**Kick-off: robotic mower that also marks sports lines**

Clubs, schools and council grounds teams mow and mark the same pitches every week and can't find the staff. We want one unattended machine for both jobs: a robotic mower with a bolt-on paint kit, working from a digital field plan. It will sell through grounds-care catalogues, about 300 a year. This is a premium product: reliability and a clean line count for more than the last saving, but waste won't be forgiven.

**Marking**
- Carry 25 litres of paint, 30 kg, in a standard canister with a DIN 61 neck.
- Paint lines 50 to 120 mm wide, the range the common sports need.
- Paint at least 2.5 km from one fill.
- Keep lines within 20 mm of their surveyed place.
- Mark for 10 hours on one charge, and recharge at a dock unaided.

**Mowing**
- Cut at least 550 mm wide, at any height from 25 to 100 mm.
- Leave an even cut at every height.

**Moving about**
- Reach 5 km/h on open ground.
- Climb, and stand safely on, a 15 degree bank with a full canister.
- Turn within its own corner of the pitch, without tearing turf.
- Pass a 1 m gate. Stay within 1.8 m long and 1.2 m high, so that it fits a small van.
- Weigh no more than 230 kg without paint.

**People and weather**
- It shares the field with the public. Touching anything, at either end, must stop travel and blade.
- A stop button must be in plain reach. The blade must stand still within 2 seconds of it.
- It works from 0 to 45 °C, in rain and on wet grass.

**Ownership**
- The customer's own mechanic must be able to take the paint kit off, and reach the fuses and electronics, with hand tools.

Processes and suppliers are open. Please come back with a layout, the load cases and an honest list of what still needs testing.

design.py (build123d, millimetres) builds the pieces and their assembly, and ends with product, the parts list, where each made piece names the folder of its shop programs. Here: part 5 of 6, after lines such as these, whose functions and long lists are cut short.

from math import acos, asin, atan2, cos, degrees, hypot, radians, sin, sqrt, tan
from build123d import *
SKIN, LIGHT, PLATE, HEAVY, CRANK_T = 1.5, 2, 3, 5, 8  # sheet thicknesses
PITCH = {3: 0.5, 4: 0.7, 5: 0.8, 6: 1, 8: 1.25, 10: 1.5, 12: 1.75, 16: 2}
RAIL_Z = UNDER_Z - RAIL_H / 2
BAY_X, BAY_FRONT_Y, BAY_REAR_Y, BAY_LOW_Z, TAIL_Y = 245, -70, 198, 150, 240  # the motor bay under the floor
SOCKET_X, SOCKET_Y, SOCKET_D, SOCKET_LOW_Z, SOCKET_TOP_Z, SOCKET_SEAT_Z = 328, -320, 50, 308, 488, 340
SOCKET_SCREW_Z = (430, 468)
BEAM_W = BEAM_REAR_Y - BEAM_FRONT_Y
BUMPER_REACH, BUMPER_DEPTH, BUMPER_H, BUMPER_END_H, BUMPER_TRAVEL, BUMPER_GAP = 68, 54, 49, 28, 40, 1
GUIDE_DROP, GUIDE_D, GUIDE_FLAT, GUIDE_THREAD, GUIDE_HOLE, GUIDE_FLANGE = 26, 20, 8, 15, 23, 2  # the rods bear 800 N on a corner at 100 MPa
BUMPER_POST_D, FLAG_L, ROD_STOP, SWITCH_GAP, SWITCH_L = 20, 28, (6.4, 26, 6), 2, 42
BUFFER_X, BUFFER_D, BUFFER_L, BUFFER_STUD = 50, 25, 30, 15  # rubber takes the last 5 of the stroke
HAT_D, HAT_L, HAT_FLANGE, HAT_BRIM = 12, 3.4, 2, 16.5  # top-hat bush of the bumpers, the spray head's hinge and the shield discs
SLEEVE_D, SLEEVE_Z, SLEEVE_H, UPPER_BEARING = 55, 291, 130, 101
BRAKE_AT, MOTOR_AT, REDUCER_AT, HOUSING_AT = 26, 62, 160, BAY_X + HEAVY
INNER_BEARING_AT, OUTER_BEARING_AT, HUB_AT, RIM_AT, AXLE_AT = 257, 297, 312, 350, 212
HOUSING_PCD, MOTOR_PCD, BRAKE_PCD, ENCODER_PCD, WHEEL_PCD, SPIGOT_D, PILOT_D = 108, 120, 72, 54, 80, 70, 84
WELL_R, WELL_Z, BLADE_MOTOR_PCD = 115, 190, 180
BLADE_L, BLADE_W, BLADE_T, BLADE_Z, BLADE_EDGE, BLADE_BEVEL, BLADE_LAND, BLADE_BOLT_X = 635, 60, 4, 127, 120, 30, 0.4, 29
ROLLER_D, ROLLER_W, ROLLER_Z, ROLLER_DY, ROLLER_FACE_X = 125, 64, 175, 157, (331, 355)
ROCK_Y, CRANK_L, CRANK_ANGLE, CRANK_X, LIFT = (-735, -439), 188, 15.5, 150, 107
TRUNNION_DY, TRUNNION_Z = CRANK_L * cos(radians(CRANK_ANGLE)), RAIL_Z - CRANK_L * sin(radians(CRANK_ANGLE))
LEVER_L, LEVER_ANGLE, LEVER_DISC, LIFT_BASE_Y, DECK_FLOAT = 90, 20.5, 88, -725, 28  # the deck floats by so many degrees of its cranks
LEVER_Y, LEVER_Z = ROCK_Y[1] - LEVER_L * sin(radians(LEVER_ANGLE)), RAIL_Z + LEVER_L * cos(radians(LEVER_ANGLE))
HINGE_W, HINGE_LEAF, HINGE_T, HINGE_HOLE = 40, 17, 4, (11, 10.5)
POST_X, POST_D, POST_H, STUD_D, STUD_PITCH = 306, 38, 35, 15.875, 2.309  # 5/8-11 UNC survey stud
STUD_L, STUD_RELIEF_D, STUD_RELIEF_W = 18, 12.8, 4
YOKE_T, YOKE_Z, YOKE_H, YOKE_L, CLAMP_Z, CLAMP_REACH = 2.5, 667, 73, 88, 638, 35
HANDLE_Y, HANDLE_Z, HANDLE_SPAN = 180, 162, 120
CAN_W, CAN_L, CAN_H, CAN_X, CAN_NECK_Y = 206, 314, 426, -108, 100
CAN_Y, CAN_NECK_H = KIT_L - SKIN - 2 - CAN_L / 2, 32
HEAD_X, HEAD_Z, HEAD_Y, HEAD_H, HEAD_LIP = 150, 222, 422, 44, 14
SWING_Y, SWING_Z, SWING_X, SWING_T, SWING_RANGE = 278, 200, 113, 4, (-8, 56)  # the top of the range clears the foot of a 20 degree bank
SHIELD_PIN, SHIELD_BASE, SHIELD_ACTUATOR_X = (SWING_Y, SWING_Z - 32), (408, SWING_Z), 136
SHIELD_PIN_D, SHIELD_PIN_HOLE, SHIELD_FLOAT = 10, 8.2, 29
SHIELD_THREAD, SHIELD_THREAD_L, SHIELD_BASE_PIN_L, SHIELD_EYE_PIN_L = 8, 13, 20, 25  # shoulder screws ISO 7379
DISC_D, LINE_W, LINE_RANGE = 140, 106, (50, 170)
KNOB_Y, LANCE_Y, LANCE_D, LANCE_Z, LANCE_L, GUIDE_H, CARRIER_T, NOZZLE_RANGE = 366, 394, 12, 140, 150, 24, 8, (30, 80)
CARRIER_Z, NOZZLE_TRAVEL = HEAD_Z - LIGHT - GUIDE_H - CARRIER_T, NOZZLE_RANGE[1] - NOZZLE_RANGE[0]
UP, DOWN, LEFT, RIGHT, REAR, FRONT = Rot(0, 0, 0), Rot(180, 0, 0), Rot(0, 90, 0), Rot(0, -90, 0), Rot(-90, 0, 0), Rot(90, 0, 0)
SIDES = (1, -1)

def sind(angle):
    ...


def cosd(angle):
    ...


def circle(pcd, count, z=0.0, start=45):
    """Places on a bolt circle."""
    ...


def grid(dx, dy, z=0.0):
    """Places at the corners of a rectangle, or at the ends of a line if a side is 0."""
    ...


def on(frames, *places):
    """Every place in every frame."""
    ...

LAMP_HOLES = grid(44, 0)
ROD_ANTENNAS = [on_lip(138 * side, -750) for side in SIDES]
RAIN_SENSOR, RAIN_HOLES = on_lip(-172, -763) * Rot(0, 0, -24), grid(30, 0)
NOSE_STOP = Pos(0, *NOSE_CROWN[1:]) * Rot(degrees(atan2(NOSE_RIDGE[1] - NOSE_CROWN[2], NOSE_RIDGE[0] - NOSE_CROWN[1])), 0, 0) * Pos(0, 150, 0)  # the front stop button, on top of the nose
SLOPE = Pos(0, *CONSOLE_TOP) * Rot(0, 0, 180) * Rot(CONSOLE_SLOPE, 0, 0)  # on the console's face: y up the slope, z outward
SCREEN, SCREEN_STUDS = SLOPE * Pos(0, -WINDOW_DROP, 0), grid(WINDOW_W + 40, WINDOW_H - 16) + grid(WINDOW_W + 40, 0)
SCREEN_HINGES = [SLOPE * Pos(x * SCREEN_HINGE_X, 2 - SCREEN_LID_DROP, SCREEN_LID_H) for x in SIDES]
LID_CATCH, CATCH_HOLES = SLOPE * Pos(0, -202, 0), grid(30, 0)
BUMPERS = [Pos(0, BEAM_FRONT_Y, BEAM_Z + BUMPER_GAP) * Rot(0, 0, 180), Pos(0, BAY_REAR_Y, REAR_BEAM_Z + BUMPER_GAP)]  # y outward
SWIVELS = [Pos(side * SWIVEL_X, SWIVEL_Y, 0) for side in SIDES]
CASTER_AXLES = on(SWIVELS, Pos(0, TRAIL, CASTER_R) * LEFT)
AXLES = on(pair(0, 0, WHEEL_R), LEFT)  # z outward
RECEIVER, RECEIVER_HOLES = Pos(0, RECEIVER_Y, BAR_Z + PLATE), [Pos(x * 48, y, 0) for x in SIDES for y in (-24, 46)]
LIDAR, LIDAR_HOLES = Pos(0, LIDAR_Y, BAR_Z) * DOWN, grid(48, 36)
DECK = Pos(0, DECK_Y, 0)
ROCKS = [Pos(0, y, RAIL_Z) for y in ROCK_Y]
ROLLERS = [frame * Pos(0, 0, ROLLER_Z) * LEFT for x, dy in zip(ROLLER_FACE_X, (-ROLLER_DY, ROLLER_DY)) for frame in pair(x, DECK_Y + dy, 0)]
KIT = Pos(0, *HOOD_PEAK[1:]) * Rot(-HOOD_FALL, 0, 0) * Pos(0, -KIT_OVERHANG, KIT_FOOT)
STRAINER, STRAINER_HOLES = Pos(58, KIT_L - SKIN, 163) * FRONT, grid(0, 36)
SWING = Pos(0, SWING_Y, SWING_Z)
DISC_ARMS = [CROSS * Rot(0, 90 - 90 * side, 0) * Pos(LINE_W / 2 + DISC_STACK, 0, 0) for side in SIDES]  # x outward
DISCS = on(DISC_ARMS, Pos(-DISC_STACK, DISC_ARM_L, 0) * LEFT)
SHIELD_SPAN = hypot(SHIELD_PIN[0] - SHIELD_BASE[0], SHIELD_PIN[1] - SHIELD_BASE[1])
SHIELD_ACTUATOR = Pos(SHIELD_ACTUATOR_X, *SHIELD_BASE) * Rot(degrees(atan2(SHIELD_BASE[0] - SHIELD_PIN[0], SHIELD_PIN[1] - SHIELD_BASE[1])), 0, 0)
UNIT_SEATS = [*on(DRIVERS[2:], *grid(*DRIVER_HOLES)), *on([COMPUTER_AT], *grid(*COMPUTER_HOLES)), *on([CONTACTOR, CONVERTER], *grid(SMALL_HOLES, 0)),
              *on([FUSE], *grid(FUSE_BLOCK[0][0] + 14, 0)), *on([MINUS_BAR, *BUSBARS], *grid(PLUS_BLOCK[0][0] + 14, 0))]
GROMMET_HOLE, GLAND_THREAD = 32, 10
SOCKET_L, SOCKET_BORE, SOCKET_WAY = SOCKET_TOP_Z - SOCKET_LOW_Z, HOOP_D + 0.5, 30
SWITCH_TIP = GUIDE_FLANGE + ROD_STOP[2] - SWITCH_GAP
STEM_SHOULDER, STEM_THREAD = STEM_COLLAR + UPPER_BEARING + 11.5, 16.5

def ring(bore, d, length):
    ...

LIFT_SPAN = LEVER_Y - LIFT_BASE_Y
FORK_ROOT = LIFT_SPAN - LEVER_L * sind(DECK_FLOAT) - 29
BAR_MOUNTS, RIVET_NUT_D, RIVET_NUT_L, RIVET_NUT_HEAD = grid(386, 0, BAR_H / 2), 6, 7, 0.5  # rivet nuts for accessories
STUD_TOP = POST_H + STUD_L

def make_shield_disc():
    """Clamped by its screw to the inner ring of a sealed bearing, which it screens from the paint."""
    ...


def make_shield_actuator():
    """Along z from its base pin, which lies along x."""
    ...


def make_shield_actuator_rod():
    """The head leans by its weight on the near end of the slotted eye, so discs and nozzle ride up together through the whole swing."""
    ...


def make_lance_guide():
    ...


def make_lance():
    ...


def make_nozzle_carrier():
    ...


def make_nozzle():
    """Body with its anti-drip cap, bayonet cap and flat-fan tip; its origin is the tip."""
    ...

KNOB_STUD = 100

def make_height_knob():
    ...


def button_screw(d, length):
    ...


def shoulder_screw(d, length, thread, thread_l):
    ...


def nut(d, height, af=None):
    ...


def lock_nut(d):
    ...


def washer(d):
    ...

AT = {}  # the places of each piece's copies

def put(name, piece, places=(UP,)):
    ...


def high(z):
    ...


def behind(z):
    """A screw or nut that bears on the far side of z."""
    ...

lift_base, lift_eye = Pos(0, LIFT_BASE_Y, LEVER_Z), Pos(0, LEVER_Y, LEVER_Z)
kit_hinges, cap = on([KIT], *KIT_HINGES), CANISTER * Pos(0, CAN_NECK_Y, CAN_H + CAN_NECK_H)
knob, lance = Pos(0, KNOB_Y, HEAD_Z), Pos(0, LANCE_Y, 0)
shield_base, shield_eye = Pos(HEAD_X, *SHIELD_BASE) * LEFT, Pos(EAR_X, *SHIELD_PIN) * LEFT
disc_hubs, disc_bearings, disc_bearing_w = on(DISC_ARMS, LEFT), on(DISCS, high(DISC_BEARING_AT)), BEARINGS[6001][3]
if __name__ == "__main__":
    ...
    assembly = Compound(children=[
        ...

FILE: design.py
        *put("Shield disc", make_shield_disc(), DISCS),  # Shield disc
        *put("Disc washer", washer(8), on(DISCS, DOWN)),  # Disc washer
        *put("Disc screw", button_screw(8, 30), on(DISCS, behind(-1.6))),  # Disc screw
        *put("Disc nut", lock_nut(8), on(disc_bearings, high(disc_bearing_w + HAT_FLANGE))),  # Disc nut
        *put("Shield actuator", make_shield_actuator(), [SHIELD_ACTUATOR]),  # Shield actuator
        *put("Shield actuator rod", make_shield_actuator_rod(), [SHIELD_ACTUATOR]),  # Shield actuator rod
        *put("Shield base pin", shoulder_screw(SHIELD_PIN_D, SHIELD_BASE_PIN_L, SHIELD_THREAD, SHIELD_THREAD_L), [shield_base * behind(-LIGHT - SHIELD_BASE_PIN_L)]),  # Shield base pin
        *put("Shield eye pin", shoulder_screw(SHIELD_PIN_D, SHIELD_EYE_PIN_L, SHIELD_THREAD, SHIELD_THREAD_L), [shield_eye * behind(-SHIELD_EYE_PIN_L)]),  # Shield eye pin
        *put("Shield pin nut", lock_nut(SHIELD_THREAD), [shield_base, shield_eye * high(PLATE)]),  # Shield pin nut
        *put("Lance guide", make_lance_guide(), [lance * high(HEAD_Z - LIGHT)]),  # Lance guide
        *put("Lance", make_lance(), [lance * high(LANCE_Z)]),  # Lance
        *put("Hose ferrule", ring(LANCE_D, LANCE_D + 1.5, 19), [lance * high(LANCE_Z + LANCE_L - 17)]),  # Hose ferrule
        *put("Nozzle carrier", make_nozzle_carrier(), [lance * high(CARRIER_Z)]),  # Nozzle carrier
        *put("Nozzle", make_nozzle(), [lance * high(NOZZLE_RANGE[1])]),  # Nozzle
        *put("Height knob", make_height_knob(), [knob * high(1.6)]),  # Height knob
        *put("Knob washer", washer(8), on([knob], UP, behind(-LIGHT))),  # Knob washer
        *put("Knob nut", nut(8, 4), on([knob], behind(-LIGHT - 1.6), behind(-LIGHT - 5.6))),  # Knob nut
        *put("Knob stop nut", lock_nut(8), [Pos(0, KNOB_Y, CARRIER_Z - NOZZLE_TRAVEL) * DOWN]),  # Knob stop nut
    ])

    # ------------------------------------------------------------ product
    GREY, BLACK, WHITE, STEEL = "#6c6e71 paint", "#1c1c1d plastic", "#f2f2f0 plastic", "zinc steel"
    S235, S355, DC01, INOX = "mild steel S235", "structural steel S355", "steel DC01", "stainless steel 304"

    def made(material, finish, *names, **more):
        return {name: {"folder": name.lower().replace(" ", "_"), "material": material, "finish": finish, **more} for name in names}

    # Standard parts of the spray head, which live in wet paint
    IN_PAINT = ("Head screw", "Swing screw", "Swing washer", "Swing nut", "Cross bar screw", "Disc screw", "Disc washer", "Disc nut", "Shield pin nut", "Knob nut", "Knob stop nut")

    def standard(size, *names):
        return {name: {"bought": size, **({"material": INOX, "finish": "stainless steel"} if name in IN_PAINT else {"finish": STEEL} if size.startswith("ISO") else {})} for name in names}

    def unit(sold_as, finish, material, grams, *threads):
        return {"bought": sold_as, "finish": finish, "material": material, "grams": grams, **({"threads": [t for some in threads for t in some]} if threads else {})}

    def thread(male, d, z0, z1, places=(UP,), pitch=None):
        return [{"male": male, "d": d, "pitch": pitch or PITCH[d], "from": point(p * high(z0)), "to": point(p * high(z1))} for p in places]

    def point(place):
        return [round(v, 3) for v in place.position]

    def way(place, x=0, y=0, z=0):
        return [round(v, 5) for v in (place * Pos(x, y, z)).position - place.position]

    def each(name, *numbers):
        return [f"{name}-{k}" for k in numbers or range(1, len(AT[name]) + 1)]

    def every(*names):
        return [copy for name in names for copy in each(name)]

    def share(k, parts, *names):
        """The k-th of so many equal shares of each piece's copies."""
        return [copy for name in names for n in [len(AT[name]) // parts] for copy in each(name)[k * n:k * n + n]]

    def joined(how, many, few):
        """Shares the first copies out evenly among the second."""
        many, few = (each(c) if isinstance(c, str) else c for c in (many, few))
        return [[copy, few[k * len(few) // len(many)], how] for k, copy in enumerate(many)]

    wheel_motor = "brushless motor 48 V 750 W 3000 rpm 2.4 N m with Hall sensors"
    reducer = "two-stage planetary gearbox 30:1, 180 N m, keyed hollow output"
    mower_motor = "brushless blade motor 48 V 1500 W 2900 rpm 5 N m with Hall sensors and sealed bearings"
    deck_actuator = "linear actuator 24 V 3 A 2500 N, 70 stroke, self-locking, with long fork, potentiometer and limit switches"
    shield_actuator = "linear actuator 24 V 0.35 A 300 N, 30 stroke, self-locking, with slotted eye, potentiometer and limit switches"
    receiver, lidar = "GNSS RTK receiver with inertial sensor and camera 12 V 8 W", "360 degree LiDAR scanner 12 V 6.5 W"
    drive_wheel, caster_wheel = "turf wheel 13 x 6.50-6, four bolts on PCD 80", "caster wheel 4.10/3.50-4"
    whip, torque_hinge = "4G and UHF rod antenna with bulkhead base", "friction torque hinge 40 mm, 2 N m"
    light_hinge, brake = "friction torque hinge 40 mm, 0.5 N m", "spring-applied brake 24 V 16 W 4 N m with hand release, hub bored 15 with a flat"
    encoder = "incremental encoder 5 V, 1024 lines, hollow shaft 8 with a flat"
    bush = unit("flanged polymer plain bush 12 x 14 x 8", "#3a3a3c plastic", "PA6", 1)

    pieces = {
        **made(S235, GREY, "Floor", "Rail", "Rail sleeve", "Front arm", "Side plate", "Bay front", "Bay rear", "Front beam", "Beam sole", "Rear beam", "Outrigger", "Socket plate", "Actuator lug", "Nose rib",
               "Slot cover", "Nose post", "Nose plate", "Stay sleeve", "Caster sleeve", "Front apron", "Hatch cheek", "Hood pin", "Hood sill", "Kit plinth", "Right kit bracket",
               "Bumper", "Spring peg", "Caster fork", "Fork doubler", "Deck top", "Deck skirt", "Deck band", "Well wall", "Well floor", "Front roller bracket",
               "Rear roller bracket", "Tie bar", "Rockshaft", "Lift crank", "Lift lever", "Guide pin", "Hoop", "Sensor bar", "Sensor plate", "Stay yoke", "Stay", "Kit bracket"),
        **made(DC01, GREY, "Hood front", "Hood band", "Hood rear", "Hood pocket", "Front panel", "Nose cover", "Nose tray", "Console", "Console back", "Screen lid", "Kit box",
               "Kit partition", "Canister stop", "Kit lid", "Controller cover", "Kit board cover", "Hatch", "Belly plate", "Bar cover"),
        **made(S235, STEEL, "Bumper flag"),
        **made(S235, GREY, "Hoop socket", threads=thread(False, 8, SOCKET_D / 2, SOCKET_BORE / 2, [high(z - SOCKET_LOW_Z) * LEFT for z in SOCKET_SCREW_Z])),
        **made(S355, GREY, "Caster stem", threads=thread(True, 16, STEM_SHOULDER, STEM_SHOULDER + STEM_THREAD)),
        **made(S235, GREY, "Antenna post", threads=thread(True, STUD_D, POST_H + STUD_RELIEF_W, STUD_TOP, pitch=STUD_PITCH)),
        **made(S235, GREY, "Stay plug", "Hanger foot"),
        **made("free-cutting steel 11SMnPb30", STEEL, "Fork spacer", "Hub spacer", "Axle spacer", "Axle washer", "Roller sleeve", "Swivel spacer", "Stem washer", "Hub collar", "Rod stop"),
        **made("free-cutting steel 11SMnPb30", GREY, "Trunnion"),
        **made("steel C45", STEEL, "Wheel hub", "Blade adapter", "Lift rod"),
        **made("alloy steel 42CrMo4", "blackened steel", "Axle"),
        **made("aluminium 6061-T6", "aluminium", "Axle housing"),
        **made("wear steel 450 HB", "black paint", "Blade"),
        **made(INOX, "stainless steel", "Bumper spring", "Hat bush", "Head bracket", "Head plate", "Swing arm", "Cross bar", "Disc arm", "Disc clamp", "Shield disc",
               "Lance guide", "Lance", "Bumper post", "Bumper rod"),
        **made(INOX, "stainless steel", "Nozzle carrier", threads=thread(False, 8, 0, CARRIER_T, [Pos(0, KNOB_Y - LANCE_Y, 0)])),
        **made("FR4", "green", "Controller board", "Kit board"),

        **standard("ISO4762 M3x6", "Catch screw"), **standard("ISO4762 M3x8", "Board screw", "LiDAR screw", "Rain sensor screw"), **standard("ISO4762 M3x10", "Encoder screw"),
        **standard("ISO4762 M4x6", "Bar screw", "Earth screw"), **standard("ISO4762 M4x8", "Cover screw"), **standard("ISO4762 M5x10", "Unit screw", "Pump screw"), **standard("ISO4762 M5x12", "Receiver screw"), **standard("ISO4762 M5x16", "Contact screw"),
        **standard("ISO4762 M5x35", "Latch screw"), **standard("ISO4762 M5x45", "Brake screw"),
        **standard("ISO4762 M6x12", "Battery screw", "Panel screw", "Head screw"), **standard("ISO4762 M6x16", "Nose screw", "Reducer screw"), **standard("ISO4762 M6x20", "Motor screw", "Flag screw"),
        **standard("ISO4762 M8x20", "Stay foot screw"), **standard("ISO4762 M8x60", "Bumper screw"), **standard("ISO4762 M8x25", "Housing screw"), **standard("ISO4762 M8x30", "Blade motor screw"),
        **standard("ISO7380 M4x8", "Hinge screw"), **standard("ISO7380 M4x10", "Lamp screw"), **standard("ISO7380 M4x20", "Hinge base screw"),
        **standard("ISO7380 M5x8", "Strainer screw"), **standard("ISO7380 M5x10", "Back screw", "Handle screw", "Hatch screw"), **standard("ISO7380 M6x12", "Bracket screw", "Belly screw"),
        **standard("ISO7380 M6x16", "Cross bar screw"), **standard("ISO7380 M6x55", "Stay screw"), **standard("ISO7380 M8x25", "Swing screw"), **standard("ISO7380 M8x30", "Disc screw"),
        **standard("ISO4017 M8x16", "Shear bolt", "Clamp screw"), **standard("ISO4017 M10x16", "Wheel bolt"), **standard("ISO4017 M10x30", "Blade bolt"),
        **standard("ISO4017 M10x90", "Roller bolt"), **standard("ISO4017 M12x170", "Caster bolt"), **standard("ISO4026 M8x8", "Socket screw"),
        "Hanger rod": {"bought": "ROD M10x100", "material": "bolt steel 23MnB4", "finish": STEEL},  # DIN 976 stud of property class 8.8
        **standard("ISO7380 M6x8", "Mount screw"), **standard("ISO4762 M5x6", "Arm screw"), **standard("TAPPING 3.5x6.5", "Hoop screw"),
        **standard("TAPPING 4.8x9.5", "Bar cover screw"), **standard("ISO4035 M16", "Stem nut"),
        **standard("ISO10511 M4", "Screen nut"), **standard("ISO7040 M5", "Latch nut"), **standard("ISO7040 M6", "Stay nut", "Buffer nut"),
        **standard("ISO7040 M8", "Swing nut", "Blade motor nut", "Lift pin nut", "Shield pin nut", "Disc nut", "Knob stop nut", "Bumper nut"),
        **standard("ISO7040 M10", "Roller nut", "Foot lock nut", "Hanger nut", "Trunnion nut", "Tie nut"), **standard("ISO7040 M12", "Caster nut", "Lift rod nut"),
        **standard("ISO7040 M16", "Axle nut"), **standard("ISO4032 M4", "Earth nut"), **standard("ISO4032 M10", "Foot nut", "Level nut"), **standard("ISO4035 M8", "Knob nut"),
        **standard("ISO7089 M8", "Disc washer", "Swing washer"), **standard("NYLON M8", "Knob washer"), **standard("ISO7089 M10", "Roller washer", "Blade washer", "Trunnion washer"),
        **standard("CLINCH M4", "Hinge nut", "Cover nut"), **standard("CLINCH M5", "Unit nut", "Contact nut", "Back nut", "Pump nut", "Hatch nut"),
        **standard("CLINCH M6", "Battery nut", "Panel nut", "Bracket nut", "Belly nut"),
        "Head nut": {"bought": "CLINCH M6", "material": "stainless steel 420", "finish": "stainless steel"},  # the hardened type that is sold for stainless sheet
        **standard("STANDOFF M3x10", "Standoff"), **standard("STUD M4x15", "Screen stud"), **standard("FOOT 30x9", "Kit foot"),
        **{f"{kind} bearing {part}": unit(f"sealed ball bearing {number}-2RS", "steel", "bearing steel 100Cr6", round(grams * fraction))
           for kind, number, grams in (("Swivel", 6004, 69), ("Caster", 6201, 37), ("Axle", 6205, 128)) for part, fraction in (("inner", 0.3), ("outer", 0.7))},
        **{f"Disc bearing {part}": unit("sealed stainless flanged ball bearing SF6001-2RS", "stainless steel", "stainless steel 420", grams) for part, grams in (("inner", 7), ("outer", 17))},

        "Wheel motor stator": unit(wheel_motor, "black paint", "aluminium", 2300, thread(False, 5, MOTOR_AT, MOTOR_AT + 11, circle(BRAKE_PCD, 3))),
        "Wheel motor rotor": unit(wheel_motor, "steel", "steel", 1000),
        "Wheel brake": unit(brake, "black paint", "steel", 850, thread(False, 3, BRAKE_AT, BRAKE_AT + 9, circle(ENCODER_PCD, 2, start=90))),
        "Brake hub": unit(brake, "steel", "steel", 100),
        "Brake release": unit("pull-and-turn locking L-handle with Bowden cable, M12 x 1 bulkhead", STEEL, "steel", 90, thread(True, 12, 0, -22, pitch=1)),
        "Wheel encoder": unit(encoder, BLACK, "PBT-GF30", 32),
        "Encoder hub": unit(encoder, "aluminium", "aluminium", 8),
        "Reducer case": unit(reducer, "aluminium", "aluminium", 1900, thread(False, 8, BAY_X, BAY_X - 12, circle(HOUSING_PCD, 4)),
                             thread(False, 6, BAY_X, BAY_X - 12, circle(HOUSING_PCD, 2, start=0)), thread(False, 6, REDUCER_AT, REDUCER_AT + 12, circle(MOTOR_PCD, 4))),
        "Reducer input": unit(reducer, "steel", "steel", 150),
        "Reducer output": unit(reducer, "steel", "steel", 1050),
        "Axle seal": unit("double-lip shaft seal 45 x 58 x 7", "black rubber", "rubber NBR", 12),
        "Drive key": unit("parallel key DIN 6885 A 6 x 6 x 32", "steel", "steel C45", 8),
        "Hub key": unit("parallel key DIN 6885 A 8 x 7 x 32", "steel", "steel C45", 13),
        "Blade key": unit("parallel key DIN 6885 A 8 x 7 x 32", "steel", "steel C45", 13),
        "Drive tyre": unit(drive_wheel, "black rubber", "rubber NR", 2600),
        "Drive rim": unit(drive_wheel, "#c9cbcd paint", "steel", 1500),
        "Caster tyre": unit(caster_wheel, "black rubber", "rubber NR", 950),
        "Caster rim": unit(caster_wheel, "#c9cbcd paint", "steel", 650),
        "Sleeve cap": unit("ribbed tube plug for 43 bore", BLACK, "LDPE", 8),
        "Hub cap": unit("push-on dust cap for a 38 washer", "#c9cbcd plastic", "LDPE", 14),
        "Roller": unit("anti-scalp roller 125 x 64, 16 bore", BLACK, "HDPE", 260),
        "Blade motor stator": unit(mower_motor, "black paint", "aluminium", 3900),
        "Blade motor rotor": unit(mower_motor, "steel", "steel", 2200, thread(False, 10, BLADE_Z + BLADE_T + 2, BLADE_Z + BLADE_T + 30)),
        "Rockshaft bush": bush, "Crank bush": bush,
        "Guide bush": unit("clip bearing 20 x 23 for 3 sheet", "#3a3a3c plastic", "acetal (POM)", 2),
        "Bumper buffer": unit("rubber buffer 25 x 30, 55 Shore A, with bonded M6 stud", "black rubber", "rubber NR", 26, thread(True, 6, 0, -BUFFER_STUD)),
        "Deck actuator": unit(deck_actuator, "aluminium", "aluminium", 1400),
        "Deck actuator rod": unit(deck_actuator, "stainless steel", "stainless steel 304", 350),
        "Lift base pin": unit("shoulder screw ISO 7379 10 x 30, M8", STEEL, "steel", 32, thread(True, 8, -30, -43)),
        "Lift eye pin": unit("shoulder screw ISO 7379 10 x 20, M8", STEEL, "steel", 26, thread(True, 8, -20, -33)),
        "Shield actuator": unit(shield_actuator, "aluminium", "aluminium", 150),
        "Shield actuator rod": unit(shield_actuator, "stainless steel", "stainless steel 304", 40),
        "Shield base pin": unit("shoulder screw ISO 7379 10 x 20, M8", "stainless steel", "stainless steel 304", 26, thread(True, SHIELD_THREAD, -SHIELD_BASE_PIN_L, -SHIELD_BASE_PIN_L - SHIELD_THREAD_L)),
        "Shield eye pin": unit("shoulder screw ISO 7379 10 x 25, M8", "stainless steel", "stainless steel 304", 29, thread(True, SHIELD_THREAD, -SHIELD_EYE_PIN_L, -SHIELD_EYE_PIN_L - SHIELD_THREAD_L)),
        "Battery": unit("lithium battery pack 48 V 42 Ah 2000 Wh with protection board, thermistor and fuse", "#2c2e31 paint", "aluminium", 16000),
        "Motor driver": unit("sealed brushless motor driver 48 V 40 A, 80 A peak, with CAN and 24 V inputs for enable, forward and reverse; it brakes the motor when the enable, or the input for its direction, opens",
                             "aluminium", "aluminium", 750),
        "Navigation computer": unit("fanless navigation computer 12 V 25 W with modem and dual-antenna GNSS board", "black anodised", "aluminium", 950),
        "Converter": unit("DC-DC converter 48 V to 24 V and 12 V, 200 W", "aluminium", "aluminium", 280),
        "Contactor": unit("main contactor 48 V 200 A with precharge resistor and auxiliary contact, coil 24 V 3 W", BLACK, "PBT-GF30 V0", 400),
        "Main fuse": unit("covered battery fuse holder 58 V with a MEGA fuse 125 A and two MIDI fuses 30 A, five booted studs", BLACK, "PBT-GF30 V0", 260),
        "Busbar": unit("covered plus distribution block 58 V 200 A with MIDI branch fuses, five booted M6 studs", "#b3261e plastic", "PBT-GF30 V0", 220),
        "Minus bar": unit("covered minus busbar 58 V 200 A, ten booted M6 studs", BLACK, "PBT-GF30 V0", 240),
        "Isolator": unit("battery isolator switch 58 V 200 A with removable key, sealed, two booted M8 studs", "#b3261e plastic", "PA6-GF30 V0", 210, thread(True, 22, 0, 12, pitch=1)),
        **{name: unit(f"slit sealing grommet for a 32 hole and {leads}", "black rubber", "rubber EPDM", 7)
           for name, leads in (("Grommet", "a lead of 4"), ("Left floor grommet", "leads of 3 and 4"), ("Right floor grommet", "leads of 3 and 5"),
                               ("Bay grommet", "four leads of 6 and one of 4"), ("Tail grommet", "five leads of 4"))},
        "Blade gland": unit("cable gland M32 x 1.5 with strain relief, for leads of 13 to 21", BLACK, "PA6", 28, thread(True, GROMMET_HOLE, 0, -GLAND_THREAD, pitch=1.5)),
        "Gland nut": unit("lock nut M32 x 1.5", BLACK, "PA6", 5, thread(False, GROMMET_HOLE, 0, 6, pitch=1.5)),
        "Bar grommet": unit("slit cable sleeve grommet for a 16 hole, 30 long", "black rubber", "rubber EPDM", 3),
        "Hoop grommet": unit("slit cable grommet for a 16 hole", "black rubber", "rubber EPDM", 1),
        "Socket grommet": unit("slit cable plug for a 30 bore", "black rubber", "rubber EPDM", 8),
        **{name: unit(f"slit rubber cable entry strip for {leads} leads", "black rubber", "rubber EPDM", grams)
           for name, leads, grams in (("Inner cable entry", 8, 45), ("Outer cable entry", 9, 45), ("Upper cable entry", 4, 7), ("Lower cable entry", 2, 7))},
        "Kit gasket": unit("self-adhesive flat rubber gasket 2.4 thick", "black rubber", "rubber EPDM", 18),
        "Back gasket": unit("self-adhesive flat rubber gasket 2 thick", "black rubber", "rubber EPDM", 32),
        "Screen gasket": unit("self-adhesive closed-cell EPDM foam gasket 10 x 3", "black rubber", "foam", 5),
        "Beam grommet": unit("slit cable grommet for a 16 hole and a lead of 4 to 5", "black rubber", "rubber EPDM", 2),
        "Nose grommet": unit("cable grommet for an 18 hole in 6 plate", "black rubber", "rubber EPDM", 1),
        "Rivet nut": unit("blind rivet nut M4, small head", STEEL, "steel", 1, thread(False, 4, RIVET_NUT_HEAD, -RIVET_NUT_L)),
        "Bumper switch": unit("inductive safety switch M12 x 1, PL d, 4 mm range, 24 V, two self-testing 100 mA outputs and two inputs for series wiring, on while it sees its flag", "nickel", "brass", 30,
                              thread(True, 12, SWITCH_TIP - SWITCH_L, SWITCH_TIP, pitch=1)),
        "Switch nut": unit("lock nut M12 x 1", "nickel", "brass", 4, thread(False, 12, 0, 4, pitch=1)),
        "Antenna nut": unit("lock nut M12 x 1", "nickel", "brass", 4, thread(False, 12, 0, 4, pitch=1)),
        "Release nut": unit("lock nut M12 x 1", "nickel", "brass", 4, thread(False, 12, 0, 4, pitch=1)),
        "Ring nut": unit("panel nut M22 x 1", BLACK, "PA6", 2, thread(False, 22, 0, 5, pitch=1)),
        **{name: unit("self-adhesive solid rubber strip 10 x 4.5, 60 Shore A", "black rubber", "rubber EPDM", 20) for name in ("Hood seal", "Rear hood seal")},
        "Tail seal": unit("self-adhesive rubber strip 12 x 3.7", "black rubber", "rubber EPDM", 40),
        **{name: unit("sponge rubber cord 4", "black rubber", "rubber EPDM", 10) for name in ("Panel seal", "Band seal")},
        "Hood latch": unit("rubber T-handle draw latch, 145 long", "#2b2b2c rubber", "rubber EPDM", 55),
        "Latch keeper": unit("weld-on keeper for a draw latch", GREY, S235, 25),
        "Latch base": unit("weld-on base for a draw latch", GREY, S235, 60),
        "Lamp": unit("LED lamp 24 V 4 W", WHITE, "PC", 45, thread(False, 4, -SKIN, -SKIN - 9, LAMP_HOLES)),
        "Rod antenna": unit(whip, BLACK, "TPU", 20, thread(False, 6, 22, 33)),
        "Antenna base": unit(whip, "chrome", "brass", 35, thread(True, 12, 0, -11, pitch=1), thread(True, 6, 22, 31)),
        "Rain sensor": unit("rain sensor 3.3 V", BLACK, "ASA", 5, thread(False, 3, 0, 6, RAIN_HOLES)),
        "Charge socket": unit("sealed charging socket with cap and blocking diode, 60 V 30 A", BLACK, "PA6 V0", 45, thread(True, 22, 0, -16, pitch=1)),
        "Kit supply": unit("sealed four-pole panel socket with plug, 60 V 10 A", BLACK, "PA6 V0", 45, thread(True, 22, 0, -16, pitch=1)),
        "Contact block": unit("docking contact block with blocking diode, two poles, 58 V 30 A", "#55575a plastic", "PA6-GF30 V0", 420),
        "Screen": unit("10.1 inch touch screen terminal 12 V 10 W for panel mounting, front sealed to IP65", BLACK, "PC-ABS", 1100),
        "Screen hinge base": unit(light_hinge, BLACK, "zinc", 40),
        "Screen hinge leaf": unit(light_hinge, BLACK, "zinc", 18),
        "Kit hinge base": unit(torque_hinge, BLACK, "zinc", 20),
        "Kit hinge leaf": unit(torque_hinge, BLACK, "zinc", 18),
        "Lid catch": unit("magnetic catch 40 mm, 6 N", "chrome", "zinc", 12, thread(False, 3, 0, 4, CATCH_HOLES)),
        "Stop button": unit("sealed emergency stop button 22 mm, two normally closed contacts 24 V 3 A", "#d0241c plastic", "PA6", 50, thread(True, 22, 0, -14, pitch=1)),
        "Power button": unit("sealed push button 22 mm, 24 V 1 A", "stainless steel", INOX, 25, thread(True, 22, 0, -14, pitch=1)),
        "GNSS antenna": unit("GNSS survey antenna, 5/8-11 mount, TNC", WHITE, "ASA", 380, thread(False, STUD_D, 0, 21, pitch=STUD_PITCH)),
        "Receiver base": unit(receiver, "#45474a paint", "aluminium", 1000, thread(False, 5, 0, 12, RECEIVER_HOLES)),
        "Receiver dome": unit(receiver, WHITE, "ASA", 250),
        "LiDAR": unit(lidar, GREY, "aluminium", 235, thread(False, 3, 0, 8, LIDAR_HOLES)),
        "LiDAR window": unit(lidar, "#2a2a14 plastic", "PC", 30),
        "Tube clamp": unit("hinged tube clamp for 35 mm with wing screw and M8 boss", "chrome", "stainless steel 304", 190, thread(False, 8, CLAMP_REACH, CLAMP_REACH - 15, [RIGHT])),
        "Kit handle": unit("bow handle 120 mm with M5 brass inserts", BLACK, "PA6-GF30", 45, thread(False, 5, 0, 12, grid(HANDLE_SPAN, 0))),
        "Kit plug": unit("sealed four-pole panel socket with plug, 60 V 10 A", BLACK, "PA6 V0", 55, thread(True, 22, 0, -16, pitch=1)),
        "Kit switch": unit("key switch 22 mm, 60 V 5 A", "brass", "brass", 60, thread(True, 22, 0, -30, pitch=1)),
        "Hose union": unit("push-in bulkhead union M20 x 1.5 for 12 mm hose", BLACK, "acetal (POM)", 12, thread(True, 20, 0, -9, pitch=1.5)),
        "Hose union nut": unit("lock nut M20 x 1.5", BLACK, "PA6", 2, thread(False, 20, 0, 5, pitch=1.5)),
        "Lead socket": unit("sealed five-pole panel socket M12 x 1.5 with plug, 60 V 4 A", BLACK, "PA6", 8, thread(True, 12, 0, -9, pitch=1.5)),
        "Lead socket nut": unit("lock nut M12 x 1.5", BLACK, "PA6", 1, thread(False, 12, 0, 4, pitch=1.5)),
        "Pump": unit("self-priming diaphragm pump 48 V 80 W, 4 bar, with suppressed motor and 12 mm push-in ports", BLACK, "PP", 1500),
        "Paint valve": unit("solenoid valve 48 V 10 W, normally closed, with a 3 bar relief valve and push-in ports", BLACK, "PP", 260),
        "Strainer": unit("line strainer 40 mesh with level sensor, M5 brass inserts and 12 mm push-in ports", "#dcdcda plastic", "PP", 130, thread(False, 5, 0, 8, STRAINER_HOLES)),
        "Canister": unit("canister 25 litres, DIN 61", WHITE, "HDPE", 1200, thread(True, 61, CAN_H + CAN_NECK_H - 18, CAN_H + CAN_NECK_H, [Pos(0, CAN_NECK_Y, 0)], 6)),
        "Canister cap": unit("DIN 61 cap with suction lance, push-in elbows and vent", "#dcdcda plastic", "PP", 90, thread(False, 61, -18, 0, pitch=6)),
        "Nozzle": unit("nozzle body with anti-drip check and 110 degree flat-fan tip, 0.8 l/min at 3 bar", "#dcdcda plastic", "PP", 40,
                       thread(False, 12, LANCE_Z - NOZZLE_RANGE[1], LANCE_Z - NOZZLE_RANGE[1] + 10, pitch=1)),
        "Height knob": unit("star knob with M8 x 100 stud", "#4a4b4d plastic", "brass", 55, thread(True, 8, 0, -KNOB_STUD)),
        "Stop pin": unit("spring pin ISO 8752 3 x 16", "stainless steel", INOX, 1),
        "Cross bar washer": unit("large washer ISO 7093 M6", "stainless steel", INOX, 3),
        "Hose ferrule": unit("crimp ferrule for 12 mm hose", "stainless steel", INOX, 4),
        "Cable tie": unit("cable tie 4.8 x 200", WHITE, "PA6", 1),
        "Thumb screw": unit("knurled thumb screw DIN 464 M5 x 16", "stainless steel", "stainless steel 304", 16, thread(True, 5, 0, -16)),
    }

    HANDS = ("left", "right")
    bodies = {
        "frame": ["Floor-1"],
        **{f"{hand} wheel": share(k, 2, "Drive tyre", "Drive rim", "Wheel bolt", "Wheel hub", "Axle", "Hub key", "Drive key", "Axle washer", "Axle nut", "Axle spacer", "Hub collar",
                                  "Axle bearing inner", "Reducer output", "Hub cap") for k, hand in enumerate(HANDS)},
        **{f"{hand} rotor": share(k, 2, "Wheel motor rotor", "Reducer input", "Brake hub", "Encoder hub") for k, hand in enumerate(HANDS)},
        **{f"{hand} fork": share(k, 2, "Caster fork", "Fork doubler", "Caster stem", "Swivel bearing inner", "Swivel spacer", "Stem washer", "Stem nut", "Caster bearing inner", "Hub spacer", "Fork spacer",
                                 "Caster bolt", "Caster nut") for k, hand in enumerate(HANDS)},
        **{f"{hand} caster": share(k, 2, "Caster tyre", "Caster rim", "Caster bearing outer") for k, hand in enumerate(HANDS)},
        **{f"{end} bumper": share(k, 2, "Bumper", "Bumper post", "Bumper rod", "Bumper screw", "Bumper nut", "Rod stop", "Bumper flag", "Flag screw") + share(k + 2, 4, "Spring peg")
           + share(k, 5, "Hat bush") for k, end in enumerate(("front", "rear"))},
        "front rockshaft": share(0, 2, "Rockshaft", "Lift crank", "Rockshaft bush", "Crank bush"),
        "rear rockshaft": share(1, 2, "Rockshaft", "Lift crank", "Rockshaft bush", "Crank bush") + ["Lift lever-1"],
        "deck actuator": ["Deck actuator-1"],
        "deck actuator rod": ["Deck actuator rod-1", "Lift eye pin-1", "Lift pin nut-2"],
        "deck": every("Deck top", "Deck skirt", "Deck band", "Well wall", "Well floor", "Front roller bracket", "Rear roller bracket", "Roller sleeve", "Roller washer",
                      "Roller bolt", "Roller nut", "Blade motor stator", "Blade motor screw", "Blade motor nut", "Hanger foot", "Hanger rod", "Foot nut", "Foot lock nut", "Level nut",
                      "Hanger nut", "Trunnion", "Trunnion washer", "Trunnion nut", "Tie bar", "Tie nut"),
        "blade": every("Blade motor rotor", "Blade key", "Blade adapter", "Blade", "Blade washer", "Blade bolt", "Shear bolt"),
        **{f"roller {k}": each("Roller", k) for k in range(1, 5)},
        "screen lid": every("Screen lid", "Screen hinge leaf") + share(0, 3, "Hinge screw") + share(0, 4, "Hinge nut"),
        "kit lid": every("Kit lid", "Kit hinge leaf") + share(1, 3, "Hinge screw") + share(1, 4, "Hinge nut"),
        "swing": every("Head plate", "Swing arm", "Lance guide", "Cross bar", "Cross bar washer", "Cross bar screw", "Stop pin", "Shield base pin") + ["Shield pin nut-1"],
        "shield actuator": ["Shield actuator-1"],
        "shield actuator rod": ["Shield actuator rod-1"],
        **{f"{hand} disc arm": share(k, 2, "Disc arm", "Disc clamp", "Thumb screw", "Disc bearing outer") for k, hand in enumerate(HANDS)},
        **{f"{hand} disc": share(k, 2, "Shield disc", "Disc washer", "Disc screw", "Disc nut", "Disc bearing inner") + share(k + 3, 5, "Hat bush") for k, hand in enumerate(HANDS)},
        "knob": every("Height knob", "Knob nut", "Knob stop nut", "Knob washer"),
        "nozzle": every("Lance", "Hose ferrule", "Nozzle carrier", "Nozzle"),
    }

    floor_grommets = every("Grommet", "Left floor grommet", "Right floor grommet", "Bay grommet", "Tail grommet")
    # Screws in tapped metal and clinch nuts, and plain nuts, go on with medium thread lock; screws in plastics go in dry.
    # All welds are MIG fillets, or TIG on the 1.5 sheet and on stainless steel.
    joins = [
        *[join for name in ("Rail", "Front arm", "Side plate", "Bay front", "Bay rear", "Outrigger", "Hoop socket", "Caster sleeve", "Actuator lug", "Nose post", "Latch base", "Slot cover",
                            "Hood pocket", "Hood pin", "Front apron", "Hatch cheek")
          for join in joined("weld", name, "Floor")],
        *joined("weld", "Rail sleeve", "Rail"), *joined("weld", "Front arm", "Rail"), *joined("weld", "Caster sleeve", "Front arm"), *joined("weld", "Caster sleeve", "Front beam"),
        *joined("weld", every("Front beam", "Caster sleeve"), "Beam sole"),
        *joined("weld", "Side plate", "Bay front"), *joined("weld", "Side plate", "Bay rear"), *joined("weld", "Rail", "Bay front"), *joined("weld", "Side plate", "Rail"),
        *joined("weld", "Socket plate", "Rail"), *joined("weld", "Socket plate", "Hoop socket"),
        *joined("weld", every("Side plate", "Bay rear"), "Rear beam"), *joined("weld", "Hatch cheek", "Bay rear"),
        *joined("weld", share(0, 2, "Spring peg"), ["Front beam-1", "Rear beam-1"]), *joined("weld", share(1, 2, "Spring peg"), "Bumper"),
        *joined("weld", "Caster stem", "Caster fork"), *joined("weld", "Fork doubler", "Caster fork"), *joined("weld", "Caster stem", "Fork doubler"),
        *joined("weld", every("Deck top", "Deck band", "Front roller bracket", "Rear roller bracket"), "Deck skirt"),
        *joined("weld", every("Well wall", "Hanger foot"), "Deck top"), *joined("weld", "Well floor", "Well wall"),
        *joined("weld", "Lift crank", "Rockshaft"), ["Lift lever-1", "Rockshaft-2", "weld"],
        *joined("weld", every("Hood band", "Hood sill"), "Hood rear"), *joined("weld", "Latch keeper", ["Hood front-1", "Hood rear-1"]),
        *joined("weld", every("Nose cover", "Nose plate", "Nose rib", "Guide pin"), "Nose tray"),
        *joined("weld", every("Sensor bar", "Stay yoke"), "Hoop"), *joined("weld", every("Sensor plate", "Antenna post"), "Sensor bar"), *joined("weld", "Stay plug", "Stay"),
        *joined("weld", "Stay sleeve", "Stay"),
        *joined("weld", every("Kit partition", "Canister stop", "Kit plinth"), "Kit box"),
        *joined("weld", "Swing arm", "Head plate"), *joined("weld", "Disc clamp", "Disc arm"), *joined("weld", "Lance guide", "Head plate"), *joined("weld", "Nozzle carrier", "Lance"),
        *joined("press", "Swivel bearing outer", "Caster sleeve"), *joined("press", "Sleeve cap", "Caster sleeve"),
        *joined("press", "Caster bearing outer", "Caster rim"), *joined("press", "Disc bearing outer", "Disc arm"), *joined("press", "Hub cap", "Axle washer"),
        *joined("press", "Axle bearing outer", "Axle housing"), *joined("press", "Axle bearing inner", "Axle"), *joined("press", "Axle seal", "Axle housing"),
        *joined("press", "Rockshaft bush", "Rockshaft"), *joined("press", "Crank bush", "Lift crank"),
        *joined("press", "Stop pin", "Cross bar"),
        *joined("press", each("Battery nut") + each("Unit nut")[:len(UNIT_SEATS)] + each("Unit nut")[-2:] + share(0, 2, "Standoff"), "Floor"),
        *joined("press", each("Unit nut")[len(UNIT_SEATS):-2], "Bay front"), *joined("press", share(1, 2, "Standoff"), "Kit partition"),
        *joined("press", each("Panel nut")[:3], "Front panel"), *joined("press", each("Panel nut")[3:] + every("Back nut", "Screen stud"), "Console"),
        *joined("press", "Contact nut", "Nose tray"), *joined("press", "Bracket nut", every("Kit bracket", "Right kit bracket")), *joined("press", "Pump nut", "Kit box"), *joined("press", "Belly nut", "Belly plate"),
        *joined("press", "Hatch nut", "Bay rear"), *joined("press", "Head nut", "Head bracket"), *joined("press", "Cover nut", "Kit partition"), *joined("press", "Hinge nut", every("Screen lid", "Kit lid", "Kit box", "Console")),
        *joined("snap", floor_grommets, "Floor"), *joined("snap", "Guide bush", ["Front beam-1", "Rear beam-1"] * 2), *joined("snap", "Bar grommet", "Sensor bar"),
        *joined("snap", "Hoop grommet", "Hoop"), *joined("press", "Socket grommet", "Hoop socket"), *joined("snap", every("Upper cable entry", "Lower cable entry"), "Kit board cover"),
        *joined("snap", "Nose grommet", "Nose tray"), *joined("snap", "Beam grommet", "Front beam"), *joined("crimp", "Rivet nut", "Sensor bar"), *joined("crimp", "Hose ferrule", "Lance"),
        *joined("glue", every("Hood seal", "Rear hood seal", "Inner cable entry", "Outer cable entry"), "Floor"), *joined("glue", every("Tail seal", "Back gasket"), "Console back"),
        *joined("glue", "Screen gasket", "Console"),
        *joined("glue", "Panel seal", "Front panel"), *joined("glue", "Band seal", "Hood band"), *joined("glue", "Kit gasket", "Kit partition"), *joined("glue", "Kit foot", "Kit box"),
        *joined("snap", "Hood latch", "Latch keeper"), *joined("clamp", "Tube clamp", "Hoop"), *joined("rests", "Canister", "Kit box"), ["Cable tie-1", "Stay-1", "tie"],
    ]

    def hinge(name, parent, moves, place, limits=None, **more):
        return {"name": name, "type": "hinge", "on": parent, "moves": moves, "at": point(place), "axis": way(place, z=1), **({"range": limits} if limits else {}), **more}

    def slide(name, parent, moves, place, limits, **more):
        return {**hinge(name, parent, moves, place, limits, **more), "type": "slide"}

    def lever_reach(base, pivot, length, angle):
        """From an actuator's base pin to the eye of a lever."""
        return hypot(pivot[0] + length * cosd(angle) - base[0], pivot[1] + length * sind(angle) - base[1])

    LIFT_SWING = degrees(asin((RAIL_Z - TRUNNION_Z + LIFT) / CRANK_L)) - CRANK_ANGLE
    LIFT_STROKE = lever_reach((LIFT_BASE_Y, LEVER_Z), (ROCK_Y[1], RAIL_Z), LEVER_L, 90 + LEVER_ANGLE - LIFT_SWING) - LIFT_SPAN
    SHIELD_STROKE = [round(lever_reach(SHIELD_PIN, (SWING_Y, SWING_Z), SHIELD_BASE[0] - SWING_Y, angle) - SHIELD_SPAN, 1) for angle in SWING_RANGE]
    LID_OPEN = 152  # the heads of the hinge screws meet
    GAP_RANGE = [(w - LINE_W) / 2 for w in LINE_RANGE]
    joints = [
        *[joint for k, hand in enumerate(HANDS) for joint in (
            hinge(f"{hand} wheel", "frame", f"{hand} wheel", Pos(AXLES[k].position) * LEFT * high(SIDES[k] * OUTER_BEARING_AT)),
            hinge(f"{hand} rotor", "frame", f"{hand} rotor", Pos(AXLES[k].position) * LEFT * high(SIDES[k] * (REDUCER_AT - 5))),
            hinge(f"{hand} swivel", "frame", f"{hand} fork", SWIVELS[k] * high(SLEEVE_Z + 6)),
            hinge(f"{hand} caster", f"{hand} fork", f"{hand} caster", CASTER_AXLES[k]))],
        *[slide(f"{end} bumper", "frame", f"{end} bumper", BUMPERS[k] * Pos(0, -BEAM_W / 2, -GUIDE_DROP) * FRONT, [0, BUMPER_TRAVEL]) for k, end in enumerate(("front", "rear"))],
        *[hinge(f"{end} rockshaft", "frame", f"{end} rockshaft", ROCKS[k] * RIGHT, [0, round(LIFT_SWING, 1)]) for k, end in enumerate(("front", "rear"))],
        hinge("deck", "rear rockshaft", "deck", Pos(0, ROCK_Y[1] + TRUNNION_DY, TRUNNION_Z) * LEFT, [0, round(LIFT_SWING, 1)]),
        hinge("deck actuator", "frame", "deck actuator", lift_base * LEFT, [-1, 2]),
        slide("deck lift", "deck actuator", "deck actuator rod", lift_base * REAR * high(FORK_ROOT - 30), [0, round(LIFT_STROKE, 1)]),
        hinge("blade", "deck", "blade", DECK * high(WELL_Z)),
        *[hinge(f"roller {k + 1}", "deck", f"roller {k + 1}", ROLLERS[k] * high(ROLLER_W / 2)) for k in range(4)],
        hinge("screen lid", "frame", "screen lid", SCREEN_HINGES[0] * high(HINGE_T) * RIGHT, [0, LID_OPEN], holds_by=["Screen hinge base-1", "Screen hinge leaf-1"]),
        hinge("kit lid", "frame", "kit lid", kit_hinges[0] * high(HINGE_T) * RIGHT, [0, LID_OPEN], holds_by=["Kit hinge base-1", "Kit hinge leaf-1"]),
        hinge("swing", "frame", "swing", SWING * LEFT, list(SWING_RANGE)),
        hinge("shield actuator", "swing", "shield actuator", SHIELD_ACTUATOR * LEFT, [-7.5, 0.5]),
        slide("shield lift", "shield actuator", "shield actuator rod", SHIELD_ACTUATOR * high(100), SHIELD_STROKE),
        *[joint for k, hand in enumerate(HANDS) for joint in (
            slide(f"{hand} disc gap", "swing", f"{hand} disc arm", DISC_ARMS[k] * LEFT, GAP_RANGE, holds_by=[f"Thumb screw-{k + 1}", "Cross bar-1"]),
            hinge(f"{hand} disc", f"{hand} disc arm", f"{hand} disc", disc_bearings[k] * high(disc_bearing_w / 2)))],
        hinge("height knob", "swing", "knob", knob, [0, 360 * NOZZLE_TRAVEL / PITCH[8]], holds_by=["Knob washer-1", "Head plate-1"]),
        slide("nozzle height", "swing", "nozzle", lance * high(HEAD_Z - GUIDE_H / 2), [-NOZZLE_TRAVEL, 0]),
    ]

    ABOVE, BELOW, AHEAD, ASTERN = [0, 0, 1], [0, 0, -1], [0, -1, 0], [0, 1, 0]

    def place_of(copy):
        name, _, k = copy.rpartition("-")
        return AT[name][int(k) - 1]

    def fit(copies, source=None, travel=100):
        """One step for a copy, a group, or the parts of one unit."""
        return [{"put": copies.split(", "), **({"from": source, "travel": travel} if source else {})}]

    def lead(copies, *moves):
        return [{"put": copies.split(", "), "path": [list(move) for move in moves]}]

    def axial(copies, travel=40):
        """Copies that each come along their own z, or against it if travel is negative."""
        steps = {}
        for copy in each(copies) if isinstance(copies, str) else copies:
            steps.setdefault(tuple(way(place_of(copy), z=1 if travel > 0 else -1)), []).append(copy)
        return [{"put": some, "from": list(source), "travel": abs(travel)} for source, some in steps.items()]

    def aside(name, *steps):
        return [{"group": name, "steps": [step for some in steps for step in some]}]

    def bearing(kind, k, source, travel):
        return fit(f"{kind} bearing outer-{k}, {kind} bearing inner-{k}", source, travel)

    def caster_steps(k):
        n, out, back = k + 1, [1, 0, 0], [-1, 0, 0]
        return [
            *aside(f"fork {n}", fit(f"Caster fork-{n}"), fit(f"Fork doubler-{n}", BELOW, 180), fit(f"Caster stem-{n}", ABOVE, 20)),
            *aside(f"caster wheel {n}", fit(f"Caster rim-{n}, Caster tyre-{n}"), bearing("Caster", 2 * n, back, 40), fit(f"Hub spacer-{n}", out, 90),
                   bearing("Caster", 2 * n - 1, out, 40), fit(f"Fork spacer-{2 * n - 1}", out, 30), fit(f"Fork spacer-{2 * n}", back, 30)),
            *bearing("Swivel", 2 * n - 1, BELOW, 40), *axial(each("Swivel spacer", n), 130), *bearing("Swivel", 2 * n, ABOVE, 60), *fit(f"@fork {n}", BELOW, 160),
            *axial(each("Stem washer", n), 50), *axial(each("Stem nut", n), 50), *axial(each("Sleeve cap", n)),
            *fit(f"@caster wheel {n}", BELOW, 200), *axial(each("Caster bolt", n), 180), *axial(each("Caster nut", n)),
        ]

    def drive_steps(k):
        n, out, inward = k + 1, [SIDES[k], 0, 0], [-SIDES[k], 0, 0]
        mine = lambda name: share(k, 2, name)
        return [
            *aside(f"gear motor {n}", fit(f"Reducer case-{n}, Reducer input-{n}, Reducer output-{n}"), fit(f"Wheel motor stator-{n}, Wheel motor rotor-{n}", inward, 40),
                   axial(mine("Motor screw"), 110), fit(f"Wheel brake-{n}, Brake hub-{n}", inward, 60), axial(mine("Brake screw"), 60), fit(f"Wheel encoder-{n}, Encoder hub-{n}", inward, 30),
                   axial(mine("Encoder screw"))),
            *aside(f"axle {n}", fit(f"Axle housing-{n}"), bearing("Axle", 2 * n - 1, inward, 40), fit(f"Axle-{n}", inward, 150), fit(f"Axle spacer-{n}", out, 120),
                   bearing("Axle", 2 * n, out, 100), fit(f"Axle seal-{n}", out, 80), lead(f"Drive key-{n}", (0, 0, -5), (-SIDES[k] * 50, 0, 0))),
            *lead(f"@gear motor {n}", (-SIDES[k] * 5, 0, 0), (0, 0, -170)), *axial(mine("Reducer screw")), *fit(f"@axle {n}", out, 170), *axial(mine("Housing screw"), 130),
            *axial(mine("Hub collar"), 80), *lead(f"Hub key-{n}", (0, 0, -4.5), (SIDES[k] * 70, 0, 0)), *fit(f"Wheel hub-{n}", out, 80), *axial(mine("Axle washer")), *axial(mine("Axle nut")),
        ]

    def rockshaft_steps(k):
        mine, sides = lambda name: share(k, 2, name), ([1, 0, 0], [-1, 0, 0])
        trunnion = lambda name: axial(mine(name), 70)
        return aside(f"rockshaft {k + 1}", fit(f"Rockshaft-{k + 1}"), fit("Lift lever-1", sides[0], 240) if k else [],
                     *[fit(copy, side, 90) for copy, side in zip(mine("Lift crank"), sides)], axial(mine("Rockshaft bush")), axial(mine("Crank bush"), 70),
                     axial(mine("Trunnion"), 110), trunnion("Trunnion washer"), trunnion("Trunnion nut"))

    kit_up, kit_left, slope_out = way(KIT, z=1), [1, 0, 0], way(SLOPE, z=1)

    order = [
        # Each weldment is powder coated or passivated after its last weld; the order lists no such step
        # frame weldment
        *fit("Floor-1"), *[step for copy in every("Rail", "Front arm", "Bay front", "Side plate", "Bay rear", "Rear beam") for step in fit(copy, BELOW, 300)],
        *axial("Rail sleeve", 130), *axial("Caster sleeve", 150), *fit("Front beam-1", BELOW), *fit("Beam sole-1", BELOW, 60), *fit("Socket plate-1, Socket plate-2", BELOW), *axial("Hoop socket"),
        *fit("Outrigger-1, Outrigger-2", BELOW), *axial("Actuator lug"), *fit("Nose post-1", ABOVE), *axial("Latch base", -60),
        *axial(share(0, 2, "Spring peg"), 60), *axial("Slot cover"), *axial("Hood pocket"), *axial("Hood pin"), *fit("Front apron-1", BELOW), *fit("Hatch cheek-1, Hatch cheek-2", ASTERN),
        *axial("Battery nut"), *axial("Unit nut"), *lead("Hatch nut-1, Hatch nut-2", (0, -60, 0), (0, 0, -250)), *axial(share(0, 2, "Standoff"), -40), *axial(floor_grommets + every("Socket grommet", "Guide bush"), 20),
        *axial("Blade gland"), *axial("Gland nut"), *axial("Bumper buffer"), *lead("Buffer nut-1, Buffer nut-2", (0, 13, 0), (0, 0, -40)), *axial(share(1, 2, "Buffer nut"), 20), *axial("Beam grommet", 20),
        *fit(", ".join(every("Hood seal", "Rear hood seal")), ABOVE),
        # electrics in the motor bay, drives and casters
        *[step for k in (1, 2) for step in lead(f"Motor driver-{k}", (0, 10, 0), (0, 0, -270))], *axial(each("Unit screw")[len(UNIT_SEATS):-2], 60),
        *axial("Bumper switch", 50), *lead("Switch nut-2, Switch nut-4", (0, -35, 0), (0, 0, -40)),
        *[step for copy in each("Switch nut", 1, 3, 5, 6, 7, 8) for step in axial([copy], 45)],
        *aside("console", fit("Console-1"), axial(each("Panel nut")[3:], 12), axial("Back nut", 8), axial("Screen stud", -20), axial(share(3, 4, "Hinge nut"), 15),
               aside("screen lid", fit("Screen lid-1"), axial(share(0, 4, "Hinge nut")), *[fit(f"Screen hinge base-{k}, Screen hinge leaf-{k}", slope_out, 30) for k in (1, 2)], axial(share(0, 3, "Hinge screw"))),
               axial("Lid catch"), axial("Catch screw"), fit("@screen lid", slope_out, 30), axial("Hinge base screw", 20), axial(each("Stop button", 1), 60), axial(each("Ring nut", 2), 50),
               axial("Isolator", -45), axial("Charge socket"), axial(each("Ring nut", 5), 20), axial(each("Ring nut", 6), 45), axial("Power button"), axial(each("Ring nut", 7), 30),
               axial("Screen gasket", -20), lead("Screen-1", way(SCREEN, z=-14), (8, 0, 0), (0, -140, 0)), axial("Screen nut", 20),
               aside("console back", fit("Console back-1"), fit("Back gasket-1", ASTERN)), fit("@console back", AHEAD),
               axial("Back screw"), fit("Tail seal-1", AHEAD)),
        *fit("@console", ABOVE), *axial(each("Panel screw", 5, 7)), *lead("Panel screw-4, Panel screw-6", (0, 0, -20), (0, -60, 0), (0, 0, -300)),
        *axial("Brake release", 80), *lead("Release nut-1, Release nut-2", (0, -60, 0), (0, 0, -250)), *axial("Hatch", 60), *axial("Hatch screw"),
        *axial("Mount screw"), *axial("Arm screw"),
        *axial("Bumper rod", 170), *axial("Rod stop", 30), *axial("Bumper flag", 25), *axial("Flag screw", 25), *axial("Bumper post", 30),
        *[step for k, side in enumerate((AHEAD, ASTERN)) for step in (
            *aside(f"bumper {k + 1}", fit(f"Bumper-{k + 1}"), axial(share(k + 2, 4, "Spring peg"), 60)), *axial(share(k, 2, "Bumper spring"), 60), *fit(f"@bumper {k + 1}", side))],
        *axial(each("Hat bush")[:4], -20), *axial("Bumper screw", 70), *axial("Bumper nut", 25),
        *aside("cross bar", fit("Cross bar-1"), axial("Stop pin"), *[
            aside(f"disc arm {k + 1}", fit(f"Disc arm-{k + 1}"), axial(each("Disc clamp", k + 1)),
                  bearing("Disc", k + 1, [-side, 0, 0], 30), axial(share(k + 3, 5, "Hat bush"), -20), axial(each("Shield disc", k + 1), -20), axial(each("Disc washer", k + 1)),
                  axial(each("Disc screw", k + 1)), axial(each("Disc nut", k + 1))) + fit(f"@disc arm {k + 1}", [side, 0, 0])
            for k, side in enumerate(SIDES)], axial("Thumb screw", 25), fit("Swing arm-1", [1, 0, 0]), fit("Swing arm-2", [-1, 0, 0]), axial("Cross bar washer"), axial("Cross bar screw")),
        *aside("head", fit("Head plate-1"), axial("Lance guide", -60), axial(each("Knob washer", 1)), axial("Height knob", 110), axial(each("Knob washer", 2), 110),
               axial(each("Knob nut", 1), 110), axial(each("Knob nut", 2), 110),
               aside("lance", fit("Lance-1"), axial("Nozzle carrier", 110), axial("Nozzle", -20)), fit("@lance", BELOW, 180), axial("Hose ferrule"), axial("Knob stop nut"),
               axial(each("Hat bush", 5, 6), -20), axial("Swing washer"), fit("Shield actuator-1, Shield actuator rod-1", BELOW), axial("Shield base pin", 34), axial(each("Shield pin nut", 1)),
               fit("@cross bar", BELOW, 180)),
        *aside("head bracket", fit("Head bracket-1"), axial("Head nut")), *fit("@head bracket", ASTERN), *axial("Head screw"),
        *fit("@head", ASTERN), *[step for k, side in enumerate(SIDES, 1) for step in lead(f"Swing screw-{k}", (-side * 60, 0, 0), (0, 0, -150))], *axial("Swing nut"), *axial("Shield eye pin", 40), *axial(each("Shield pin nut", 2)),
        *drive_steps(0), *drive_steps(1), *caster_steps(0), *caster_steps(1),
        # front panel and nose, which go on after the deck actuator
        *aside("front", fit("Front panel-1"), axial(each("Panel nut")[:3]), axial("Earth screw"), axial("Earth nut", 15), axial("Lamp", -30), axial("Lamp screw"),
               *[fit(f"Antenna base-{k + 1}, Rod antenna-{k + 1}", way(ROD_ANTENNAS[k], z=1), 30) for k in (0, 1)], axial("Antenna nut", 20), axial("Rain sensor"),
               axial("Rain sensor screw", 15), axial("Kit supply"), axial(each("Ring nut", 1)), fit("Panel seal-1", ASTERN)),
        *aside("nose", fit("Nose tray-1"), lead("Nose plate-1", (0, -20, 0), (0, 0, 60)), axial("Nose rib", 60), axial("Contact nut", 60), axial("Guide pin", -120), fit("Nose cover-1", ABOVE),
               axial("Contact block"), axial("Contact screw"), axial(each("Stop button", 2), 60),
               lead("Ring nut-8", way(NOSE_STOP, z=-42), (0, 32, 0), (0, 0, 16), (0, 70, 0), (0, 0, -120))),  # in over the tray's rear wall
        # deck and lift
        *rockshaft_steps(0), *rockshaft_steps(1),
        *aside("deck", fit("Deck skirt-1"), axial("Deck band", -40), axial("Deck top"), axial("Well wall", -120), axial("Well floor", -120), axial("Hanger foot"),
               *[fit(copy, [side, 0, 0]) for name in ("Front roller bracket", "Rear roller bracket") for copy, side in zip(each(name), SIDES)],
               fit("Blade motor stator-1, Blade motor rotor-1", ABOVE, 120), axial("Blade motor screw", 120), axial("Blade motor nut", 80),
               lead("Blade key-1", (20, 0, 0), (0, 0, -80)), axial("Blade adapter", -80), axial("Blade", -40), axial("Shear bolt"), axial("Blade washer"), axial("Blade bolt", 50),
               *[step for k in range(1, 5) for step in (
                   aside(f"roller {k}", fit(f"Roller sleeve-{k}"), axial(each("Roller", k), 80), axial(each("Roller washer", k)), axial(each("Roller bolt", k), 100)),
                   fit(f"@roller {k}", way(ROLLERS[k - 1], z=1), 60), lead(f"Roller nut-{k}", way(ROLLERS[k - 1], z=-21), (0, 0, 80)))],
               *[lead(copy, (0, 40, 0), (0, 0, 150)) for copy in each("Foot lock nut")], axial("Hanger rod"), axial("Foot nut", 100), axial("Level nut", -80), fit("@rockshaft 1", ABOVE), fit("@rockshaft 2", ABOVE), axial("Hanger nut"),
               fit("Tie bar-1", [1, 0, 0]), fit("Tie bar-2", [-1, 0, 0]), axial("Tie nut")),
        *fit("Deck actuator-1, Deck actuator rod-1", ABOVE), *axial("Lift base pin", 60), *axial(each("Lift pin nut", 1), 16),
        *lead("@front", (0, -120, 0), (0, 0, 200)), *axial(each("Panel screw")[:3]), *lead("@nose", (0, -100, 12)), *[step for copy in each("Nose screw") for step in lead(copy, way(place_of(copy), z=85), (0, 0, 150))],
        *axial("Nose grommet"),
        *lead("@deck", (0, 9, -24), (0, 0, -350)), *axial("Lift rod", 700), *axial("Lift rod nut", 130), *axial("Lift eye pin", 60), *axial(each("Lift pin nut", 2), 16),
        *[step for k, side in enumerate(SIDES) for step in fit(f"Drive rim-{k + 1}, Drive tyre-{k + 1}", [side, 0, 0], 180)], *axial("Wheel bolt", 90), *axial("Hub cap", 90),
        # electrics on the floor, then the rear half of the hood
        *axial("Controller board"), *axial(share(0, 2, "Board screw")), *axial(every("Inner cable entry", "Outer cable entry")), *axial("Controller cover", 60), *axial(each("Motor driver", 3)),
        *axial(every("Navigation computer", "Converter", "Contactor", "Main fuse", "Busbar", "Minus bar")), *axial(each("Unit screw")[:len(UNIT_SEATS)] + each("Unit screw")[-2:], 80),
        *axial("Battery", 270), *axial("Battery screw", 270),
        *aside("rear hood", fit("Hood rear-1"), fit("Hood band-1", AHEAD), axial("Hood sill", -40), fit("Band seal-1", AHEAD), *[fit(copy, way(place_of(copy), x=1)) for copy in share(1, 2, "Latch keeper")]),
        *fit("@rear hood", ABOVE, 300),
        # hoop and sensors
        *aside("hoop", fit("Hoop-1"), fit("Sensor bar-1", ABOVE), fit("Sensor plate-1", ABOVE), axial("Antenna post"),
               *[fit(copy, way(place_of(copy), x=-1), 130) for copy in each("Stay yoke")],
               axial("Bar grommet"), axial("Hoop grommet", 12), axial("Rivet nut"), axial("Bar screw"), axial("Hoop screw"), axial("Bar cover", 60), axial("Bar cover screw", 60),
               axial("Tube clamp", -360), fit("LiDAR-1, LiDAR window-1", BELOW), axial("LiDAR screw"), fit("Receiver base-1, Receiver dome-1", ABOVE), axial("Receiver screw"),
               axial("GNSS antenna")),
        *fit("@hoop", ABOVE, 320), *axial("Socket screw", 20),
        *[step for k in (1, 2) for step in (*aside(f"stay {k}", fit(f"Stay-{k}"), fit(f"Stay plug-{k}", BELOW, 30), axial(share(k - 1, 2, "Stay sleeve"), 50)), *lead(f"@stay {k}", (0, 0, 80), (SIDES[k - 1] * 200, 100, 0)))],
        *axial("Stay screw", 65), *axial("Stay nut", 12), *lead("Stay foot screw-1, Stay foot screw-2", (0, 0, -25), (0, -60, 0), (0, 0, -300)),
        {"put": ["Cable tie-1"], "in_place": "tied"},
        *aside("belly", fit("Belly plate-1"), axial("Belly nut", 20)), *fit("@belly", BELOW), *axial("Belly screw", 20),
        # paint kit
        *aside("kit", fit("Kit box-1"), fit("Kit partition-1", kit_up, 260), fit("Canister stop-1", kit_up, 260), axial("Kit plinth", -30), axial("Pump nut"), axial(share(2, 4, "Hinge nut")), axial("Cover nut"), axial("Kit foot", -20), axial(share(1, 2, "Standoff"), -20),
               axial("Kit handle"), axial("Handle screw", 20), axial("Kit board", 12),
               *[lead(copy, (30, 0, 0), way(KIT, z=200)) for copy in share(1, 2, "Board screw")], axial("Kit gasket", 20),
               aside("kit board cover", fit("Kit board cover-1"), axial(every("Upper cable entry", "Lower cable entry"))), lead("@kit board cover", (30, 0, 0), way(KIT, z=200)),
               *[lead(copy, (30, 0, 0), way(KIT, z=200)) for copy in each("Cover screw")], axial("Pump", 260), axial("Paint valve", 260), axial("Pump screw", 260),
               axial("Kit plug"), axial("Kit switch"), axial(each("Ring nut", 3, 4)), axial("Hose union"), axial("Lead socket"), *[lead(copy, (-48, 0, 0), way(KIT, z=200)) for copy in every("Hose union nut", "Lead socket nut")],
               fit("Strainer-1", kit_up, 150), axial("Strainer screw")),
        *aside("kit lid", fit("Kit lid-1"), axial(share(1, 4, "Hinge nut")), *[fit(f"Kit hinge base-{k}, Kit hinge leaf-{k}", kit_left, 30) for k in (1, 2)], axial(share(1, 3, "Hinge screw"), 15)),
        *lead("@kit", way(KIT, z=115), (0, 600, 0)),
